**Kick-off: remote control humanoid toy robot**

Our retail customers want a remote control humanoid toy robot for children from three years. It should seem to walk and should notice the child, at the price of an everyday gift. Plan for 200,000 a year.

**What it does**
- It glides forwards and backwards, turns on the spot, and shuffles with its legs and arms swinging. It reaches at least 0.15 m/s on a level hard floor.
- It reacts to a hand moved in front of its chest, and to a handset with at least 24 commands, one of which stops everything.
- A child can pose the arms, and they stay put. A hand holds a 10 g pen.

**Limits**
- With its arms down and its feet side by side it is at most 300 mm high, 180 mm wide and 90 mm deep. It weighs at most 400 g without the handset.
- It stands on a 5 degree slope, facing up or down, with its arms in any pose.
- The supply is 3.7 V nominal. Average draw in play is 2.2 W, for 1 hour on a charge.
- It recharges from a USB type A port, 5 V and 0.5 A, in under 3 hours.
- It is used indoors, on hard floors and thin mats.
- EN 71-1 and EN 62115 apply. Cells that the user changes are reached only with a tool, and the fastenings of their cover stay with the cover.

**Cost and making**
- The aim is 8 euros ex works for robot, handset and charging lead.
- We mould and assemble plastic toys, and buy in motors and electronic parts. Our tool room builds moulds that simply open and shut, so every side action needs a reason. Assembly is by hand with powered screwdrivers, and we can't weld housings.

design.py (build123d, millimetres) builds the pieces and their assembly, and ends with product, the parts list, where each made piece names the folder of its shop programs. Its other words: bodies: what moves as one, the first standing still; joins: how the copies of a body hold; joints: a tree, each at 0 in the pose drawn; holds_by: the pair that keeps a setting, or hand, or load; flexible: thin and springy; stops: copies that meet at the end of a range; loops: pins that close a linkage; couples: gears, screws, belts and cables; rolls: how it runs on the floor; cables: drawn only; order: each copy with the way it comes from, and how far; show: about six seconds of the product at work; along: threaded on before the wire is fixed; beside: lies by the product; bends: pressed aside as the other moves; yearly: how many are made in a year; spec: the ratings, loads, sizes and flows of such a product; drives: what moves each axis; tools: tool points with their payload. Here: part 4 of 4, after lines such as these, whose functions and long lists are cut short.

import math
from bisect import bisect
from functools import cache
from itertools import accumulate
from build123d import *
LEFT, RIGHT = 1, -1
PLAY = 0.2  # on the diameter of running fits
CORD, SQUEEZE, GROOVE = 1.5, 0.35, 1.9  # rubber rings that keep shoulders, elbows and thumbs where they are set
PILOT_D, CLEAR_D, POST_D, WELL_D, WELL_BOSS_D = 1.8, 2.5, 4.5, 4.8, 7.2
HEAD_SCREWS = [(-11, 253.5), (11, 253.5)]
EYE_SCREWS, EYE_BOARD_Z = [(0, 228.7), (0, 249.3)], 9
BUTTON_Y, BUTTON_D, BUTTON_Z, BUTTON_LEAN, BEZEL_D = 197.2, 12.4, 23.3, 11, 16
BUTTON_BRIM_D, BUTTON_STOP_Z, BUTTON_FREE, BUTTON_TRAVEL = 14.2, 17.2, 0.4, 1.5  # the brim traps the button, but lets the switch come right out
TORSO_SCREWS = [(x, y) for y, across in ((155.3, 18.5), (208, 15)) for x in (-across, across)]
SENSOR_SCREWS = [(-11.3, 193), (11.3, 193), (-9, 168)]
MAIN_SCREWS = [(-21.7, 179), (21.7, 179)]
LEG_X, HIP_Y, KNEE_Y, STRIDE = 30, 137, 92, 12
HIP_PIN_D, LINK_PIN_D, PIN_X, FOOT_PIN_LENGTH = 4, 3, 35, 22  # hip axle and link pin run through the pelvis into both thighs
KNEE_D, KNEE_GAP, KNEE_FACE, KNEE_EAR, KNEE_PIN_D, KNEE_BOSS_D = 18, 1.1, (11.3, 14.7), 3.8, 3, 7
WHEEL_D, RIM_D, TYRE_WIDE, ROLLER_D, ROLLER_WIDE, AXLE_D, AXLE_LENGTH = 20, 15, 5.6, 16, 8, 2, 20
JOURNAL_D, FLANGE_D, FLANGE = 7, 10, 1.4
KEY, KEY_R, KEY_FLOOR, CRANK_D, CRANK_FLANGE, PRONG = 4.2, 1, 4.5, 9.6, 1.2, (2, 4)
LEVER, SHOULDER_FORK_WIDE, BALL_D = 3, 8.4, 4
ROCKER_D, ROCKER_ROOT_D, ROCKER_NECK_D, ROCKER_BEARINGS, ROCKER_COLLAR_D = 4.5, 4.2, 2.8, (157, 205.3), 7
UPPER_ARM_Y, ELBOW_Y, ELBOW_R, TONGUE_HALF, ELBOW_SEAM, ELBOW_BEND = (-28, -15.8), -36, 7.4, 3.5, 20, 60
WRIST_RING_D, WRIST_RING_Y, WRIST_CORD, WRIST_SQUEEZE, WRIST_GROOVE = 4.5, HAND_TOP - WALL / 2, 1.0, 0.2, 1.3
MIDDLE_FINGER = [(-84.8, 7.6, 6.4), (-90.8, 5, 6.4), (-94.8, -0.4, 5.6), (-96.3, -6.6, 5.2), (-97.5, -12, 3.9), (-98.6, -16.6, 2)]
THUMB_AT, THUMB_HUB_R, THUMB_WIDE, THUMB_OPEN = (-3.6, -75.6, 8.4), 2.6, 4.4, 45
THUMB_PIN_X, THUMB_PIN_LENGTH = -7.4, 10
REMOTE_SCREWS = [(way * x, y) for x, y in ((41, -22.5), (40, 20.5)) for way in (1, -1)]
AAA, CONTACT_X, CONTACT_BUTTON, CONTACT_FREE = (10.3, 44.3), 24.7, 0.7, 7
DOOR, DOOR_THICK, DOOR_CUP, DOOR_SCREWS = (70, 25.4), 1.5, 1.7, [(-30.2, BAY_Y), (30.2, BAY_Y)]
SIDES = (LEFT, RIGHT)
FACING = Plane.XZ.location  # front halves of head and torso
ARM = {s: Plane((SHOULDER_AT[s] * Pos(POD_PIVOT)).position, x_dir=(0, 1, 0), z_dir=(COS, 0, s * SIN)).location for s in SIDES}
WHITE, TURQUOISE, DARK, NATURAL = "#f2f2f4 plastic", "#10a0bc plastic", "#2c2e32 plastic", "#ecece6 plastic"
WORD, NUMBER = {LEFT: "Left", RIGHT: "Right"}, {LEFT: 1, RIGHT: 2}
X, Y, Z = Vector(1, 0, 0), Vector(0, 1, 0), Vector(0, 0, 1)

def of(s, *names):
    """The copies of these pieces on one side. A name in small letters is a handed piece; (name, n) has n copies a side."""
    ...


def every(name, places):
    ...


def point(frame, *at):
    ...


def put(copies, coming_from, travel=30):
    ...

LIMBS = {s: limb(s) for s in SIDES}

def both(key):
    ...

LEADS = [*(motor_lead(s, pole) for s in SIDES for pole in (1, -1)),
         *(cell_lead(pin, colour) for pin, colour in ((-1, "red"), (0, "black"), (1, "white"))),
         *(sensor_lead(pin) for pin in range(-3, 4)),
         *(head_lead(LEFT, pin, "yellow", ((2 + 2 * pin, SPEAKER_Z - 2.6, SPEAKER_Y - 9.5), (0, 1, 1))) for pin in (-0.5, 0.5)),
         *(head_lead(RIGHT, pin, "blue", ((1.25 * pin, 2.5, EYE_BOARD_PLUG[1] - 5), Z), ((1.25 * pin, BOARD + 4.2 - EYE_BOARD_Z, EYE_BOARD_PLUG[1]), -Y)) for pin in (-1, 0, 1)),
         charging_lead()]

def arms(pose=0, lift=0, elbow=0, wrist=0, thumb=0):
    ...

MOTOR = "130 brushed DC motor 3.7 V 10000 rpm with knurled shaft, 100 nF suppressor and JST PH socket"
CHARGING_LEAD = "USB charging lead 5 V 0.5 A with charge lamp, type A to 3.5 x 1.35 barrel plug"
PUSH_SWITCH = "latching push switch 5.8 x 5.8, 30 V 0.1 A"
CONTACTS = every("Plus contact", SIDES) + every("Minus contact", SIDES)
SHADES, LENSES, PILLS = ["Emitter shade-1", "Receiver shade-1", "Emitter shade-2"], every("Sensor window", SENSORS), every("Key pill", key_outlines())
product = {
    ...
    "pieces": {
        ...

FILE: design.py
        "Link foot pin": {"bought": f"ISO2338 {LINK_PIN_D}x{FOOT_PIN_LENGTH}"},
        "Knee pin": {"bought": f"ISO2338 {KNEE_PIN_D}x{sum(KNEE_FACE) + 4:.0f}"},
        **{name: {"bought": f"hardened steel shaft {d} x {2 * PIN_X}", "material": "hardened shaft steel", "finish": "steel", "grams": grams}
           for name, d, grams in (("Hip axle", HIP_PIN_D, 6.9), ("Link pin", LINK_PIN_D, 3.9))},
        "Thumb pin": {"bought": f"knurled steel pin {AXLE_D} x {THUMB_PIN_LENGTH}", "material": "steel", "finish": "nickel", "grams": 0.25},
        **{f"{name} friction ring": {"bought": f"ORING {d}x{CORD}"} for name, d in (("Shoulder", JOURNAL_D), ("Lift", POST_D), ("Elbow", POST_D), ("Thumb", AXLE_D))},
        "Wrist friction ring": {"bought": f"ORING {WRIST_RING_D}x{WRIST_CORD:.0f}"},
        "Motor": {"bought": MOTOR, "material": "steel", "finish": "zinc steel", "grams": 16},
        "Motor shaft": {"bought": MOTOR, "material": "steel", "finish": "steel", "grams": 0.9},
        "Worm": {"bought": "worm module 0.5, one start, 6 x 10, for a 2 mm shaft", "material": "PA6", "finish": NATURAL, "grams": 0.2},
        "Speaker": {"bought": "speaker 27 mm 8 ohm 0.5 W", "material": "steel", "finish": "zinc steel", "grams": 5},
        "Cell": {"bought": "lithium polymer battery 102535, 3.7 V 0.8 Ah, with protection circuit and thermistor, 37 x 25.5 x 10.3 overall", "material": "aluminium", "finish": "aluminium", "grams": 17},
        "AAA cell": {"bought": "CELL AAA"},
        "Plus contact": {"bought": "AAA button contact with solder foot", "material": "steel", "finish": "nickel", "grams": 0.3},
        "Minus contact": {"bought": f"AAA coil spring contact with solder foot, {CONTACT_FREE} mm free", "material": "spring steel", "finish": "nickel", "grams": 0.4},
        "Power switch": {"bought": PUSH_SWITCH, "material": "PA6", "finish": DARK, "grams": 0.4},
        "Switch plunger": {"bought": PUSH_SWITCH, "material": "acetal (POM)", "finish": NATURAL, "grams": 0.1},

        "Charging socket": {"bought": "upright DC socket 3.5 x 1.35, 1 A", "material": "PA6", "finish": "black plastic", "grams": 0.5},
        "USB plug": {"bought": CHARGING_LEAD, "material": "PVC", "finish": WHITE, "grams": 5},
        "Barrel plug": {"bought": CHARGING_LEAD, "material": "PVC", "finish": WHITE, "grams": 2}},
    "bodies": {"torso": ["Torso front-1"], "rocker": ["Rocker-1"], "button": ["Power button-1", "Switch plunger-1"], **LIMBS[LEFT]["bodies"], **LIMBS[RIGHT]["bodies"]},
    "joins": [["Chest band-1", "Torso front-1", "glue"], *([lens, shade, "snap"] for lens, shade in zip(LENSES, SHADES)), ["Cell-1", "Torso back-1", "glue"],
              ["Visor-1", "Head front-1", "glue"], ["Crest-1", "Head front-1", "glue"], ["Speaker-1", "Head back-1", "glue"], ["Power button-1", "Switch plunger-1", "press"],
              ["Power switch-1", "Sensor board-1", "solder"], ["Charging socket-1", "Sensor board-1", "solder"], *([contact, "Remote board-1", "solder"] for contact in CONTACTS),
              *([pill, "Keypad-1", "overmould"] for pill in PILLS), *([insert, "Remote bottom-1", "press"] for insert in every("Door insert", DOOR_SCREWS)), *both("joins")],
    "joints": [*both("joints"),
               {"name": "rocker", "type": "hinge", "on": "torso", "moves": "rocker", "at": [0, 0, ROCKER_BEARINGS[0]], "axis": list(Z)},
               {"name": "power", "type": "slide", "on": "torso", "moves": "button", "at": point(FACING, 0, BUTTON_Y, BUTTON_STOP_Z), "axis": list(Y), "range": [0, BUTTON_TRAVEL],
                "holds_by": ["Switch plunger-1", "Power switch-1"]}],
    "stops": [*both("stops"), {"joint": "power", "at": BUTTON_TRAVEL, "between": ["Switch plunger-1", "Power switch-1"]}],
    "loops": both("loops"),
    "couples": both("couples"),
    "bends": [["Stride spring-1", "Rocker-1"]],
    # The controller ramps every start, stop and reversal of both wheels together over 0.5 s: 0.4 m/s2, where the toes would lift at 1.9
    "drives": [{"joint": f"{WORD[s].lower()} wheel", "by": of(s, "Motor", "Motor shaft"), "rated": 0.02, "peak": 0.055, "speed": 1070} for s in SIDES],  # stalled at 1 A on a full cell, through gears that pass 36%; speed unloaded
    "rolls": {"along": [0, -1, 0], "wheels": [[f"{WORD[s].lower()} {joint}", *of(s, piece)] for s in SIDES for joint, piece in (("wheel", "Tyre"), ("roller", "Roller"))]},
    "order": [*both("order"),
              {"group": "face", "steps": [{"put": ["Head front-1"]}, put(["Crest-1"], -Y), put(["Visor-1"], Y), put(["Eye board-1"], Y), put(every("Eye board screw", EYE_SCREWS), Y), put(every("Ear cap", SIDES), Y)]},
              {"group": "skull", "steps": [{"put": ["Head back-1"]}, put(["Speaker-1"], -Y)]},
              {"group": "head", "steps": [{"put": ["@face"]}, put(["@skull"], Y), put(every("Head screw", HEAD_SCREWS), Y)]},
              *({"group": f"shade {k + 1}", "steps": [{"put": [shade]}, put([lens], Y)]} for k, (lens, shade) in enumerate(zip(LENSES, SHADES))),
              {"group": "sensors", "steps": [{"put": ["Sensor board-1"]}, put(["Power switch-1", "Switch plunger-1"], -Y), put(["Charging socket-1"], -Y), put(["Power button-1"], -Y)]},
              {"group": "chest", "steps": [{"put": ["Torso front-1"]}, put(["Chest band-1"], -Y), *(put([f"@shade {k + 1}"], Y, 40) for k in range(len(SHADES))), put(["@sensors"], Y),
                                           put(every("Sensor board screw", SENSOR_SCREWS), Y)]},
              {"group": "back", "steps": [{"put": ["Torso back-1"]}, put(["Cell-1"], -Y), put(["Main board-1"], -Y), put(every("Main board screw", MAIN_SCREWS), -Y)]},
              {"group": "legs", "steps": [{"put": ["@left leg"]}, put(["Hip axle-1", "Link pin-1"], -X, 50), put(["@right leg"], -X, 50)]},
              {"group": "mat", "steps": [{"put": ["Keypad-1"]}, put(PILLS, -Z, 5)]},
              {"group": "keys", "steps": [{"put": ["Remote board-1"]}, put(CONTACTS, -Z)]},
              {"group": "bay", "steps": [{"put": ["Remote bottom-1"]}, put(every("Door insert", DOOR_SCREWS), -Z)]},
              {"group": "door", "steps": [{"put": ["Cell door-1"]}, put(every("Door screw", DOOR_SCREWS), -Z), put(every("Door screw clip", DOOR_SCREWS), X, 6)]},
              {"group": "remote", "steps": [{"put": ["Remote top-1"]}, put(["@mat"], -Z), put(["@keys"], -Z), put(["@bay"], -Z), put(every("Remote screw", REMOTE_SCREWS), -Z),
                                            put(every("AAA cell", SIDES), -Z), put(["@door"], -Z)]},
              # The chest lies on its face, and each part stays in its seats while the next is laid in
              {"put": ["@chest"]}, put(["@legs"], Y, 80), {"put": ["Rocker-1"], "path": [[0, 0, (PRONG[1] + BALL_D) / 2 + PLAY], [0, 40, 0]]}, *both("hook"), put(["Stride spring-1"], Y),
              put(["@head"], Y, 50), put(["@back"], Y, 70), put(every("Torso screw", TORSO_SCREWS), Y), put(["@remote"], Z), put(["USB plug-1", "Barrel plug-1"], Z)],
    "beside": ["Remote bottom-1", "USB plug-1", "Barrel plug-1"],
    # Rails: VBAT, the cell, 3.7 V, 2 A at most; VSYS, the same behind the power switch's transistor; +3V0, MCP1700, 0.1 A; +5V, the charging socket, 0.4 A into a TP4056.
    # The lamp in the charging lead is lit while that current flows, with the robot on or off.
    # Each motor (0.27 A running, 1 A stalled): one bridge of the DRV8833 and a PTC fuse that holds 0.35 A and trips at 0.7, by its red and black lead.
    # Speaker: PAM8302, by the yellow pair.
    # Eyes: VSYS and one controller output, by the blue leads. Emitters, receiver, power switch and socket: the grey leads. Thermistor: TP4056, by the cell's white lead.
    # The power button cuts VSYS, and with it both drives. The controller ends play when the cell is down to about 3.2 V.
    "cables": LEADS,
    "tools": [{"on": of(s, "hand")[0], "at": point(ARM[s], 0, MIDDLE_FINGER[2][0], -s * 6), "payload_kg": 0.01} for s in SIDES],
    "show": [{"move": {"power": BUTTON_TRAVEL}, "seconds": 0.3}, {"light": True, "seconds": 0.2}, {"move": {"roll": 110}, "seconds": 0.9},
             {"move": {"left hip": -STRIDE, "roll": 130}, "seconds": 0.4}, {"move": {"left hip": STRIDE, "roll": 170}, "seconds": 0.6},
             {"move": {"left hip": -STRIDE, "roll": 210}, "seconds": 0.6}, {"move": {"left hip": 0, "roll": 230}, "seconds": 0.4},
             {"move": arms(lift=80, elbow=ELBOW_BEND, thumb=THUMB_OPEN), "seconds": 0.8}, {"move": arms(pose=-110, elbow=30, wrist=90), "seconds": 0.9},
             {"move": {**arms(), "roll": 100}, "seconds": 1}],
    # The robot alone is 162 wide and weighs 354 g; the remote with its cells is estimated at 55 g, and the charging lead at 10
    "spec": {"size": [None, 80, 264], "grams": 354 + 55 + 10, "volts": 3.7, "watts": 2.2, "run_hours": 1},
}
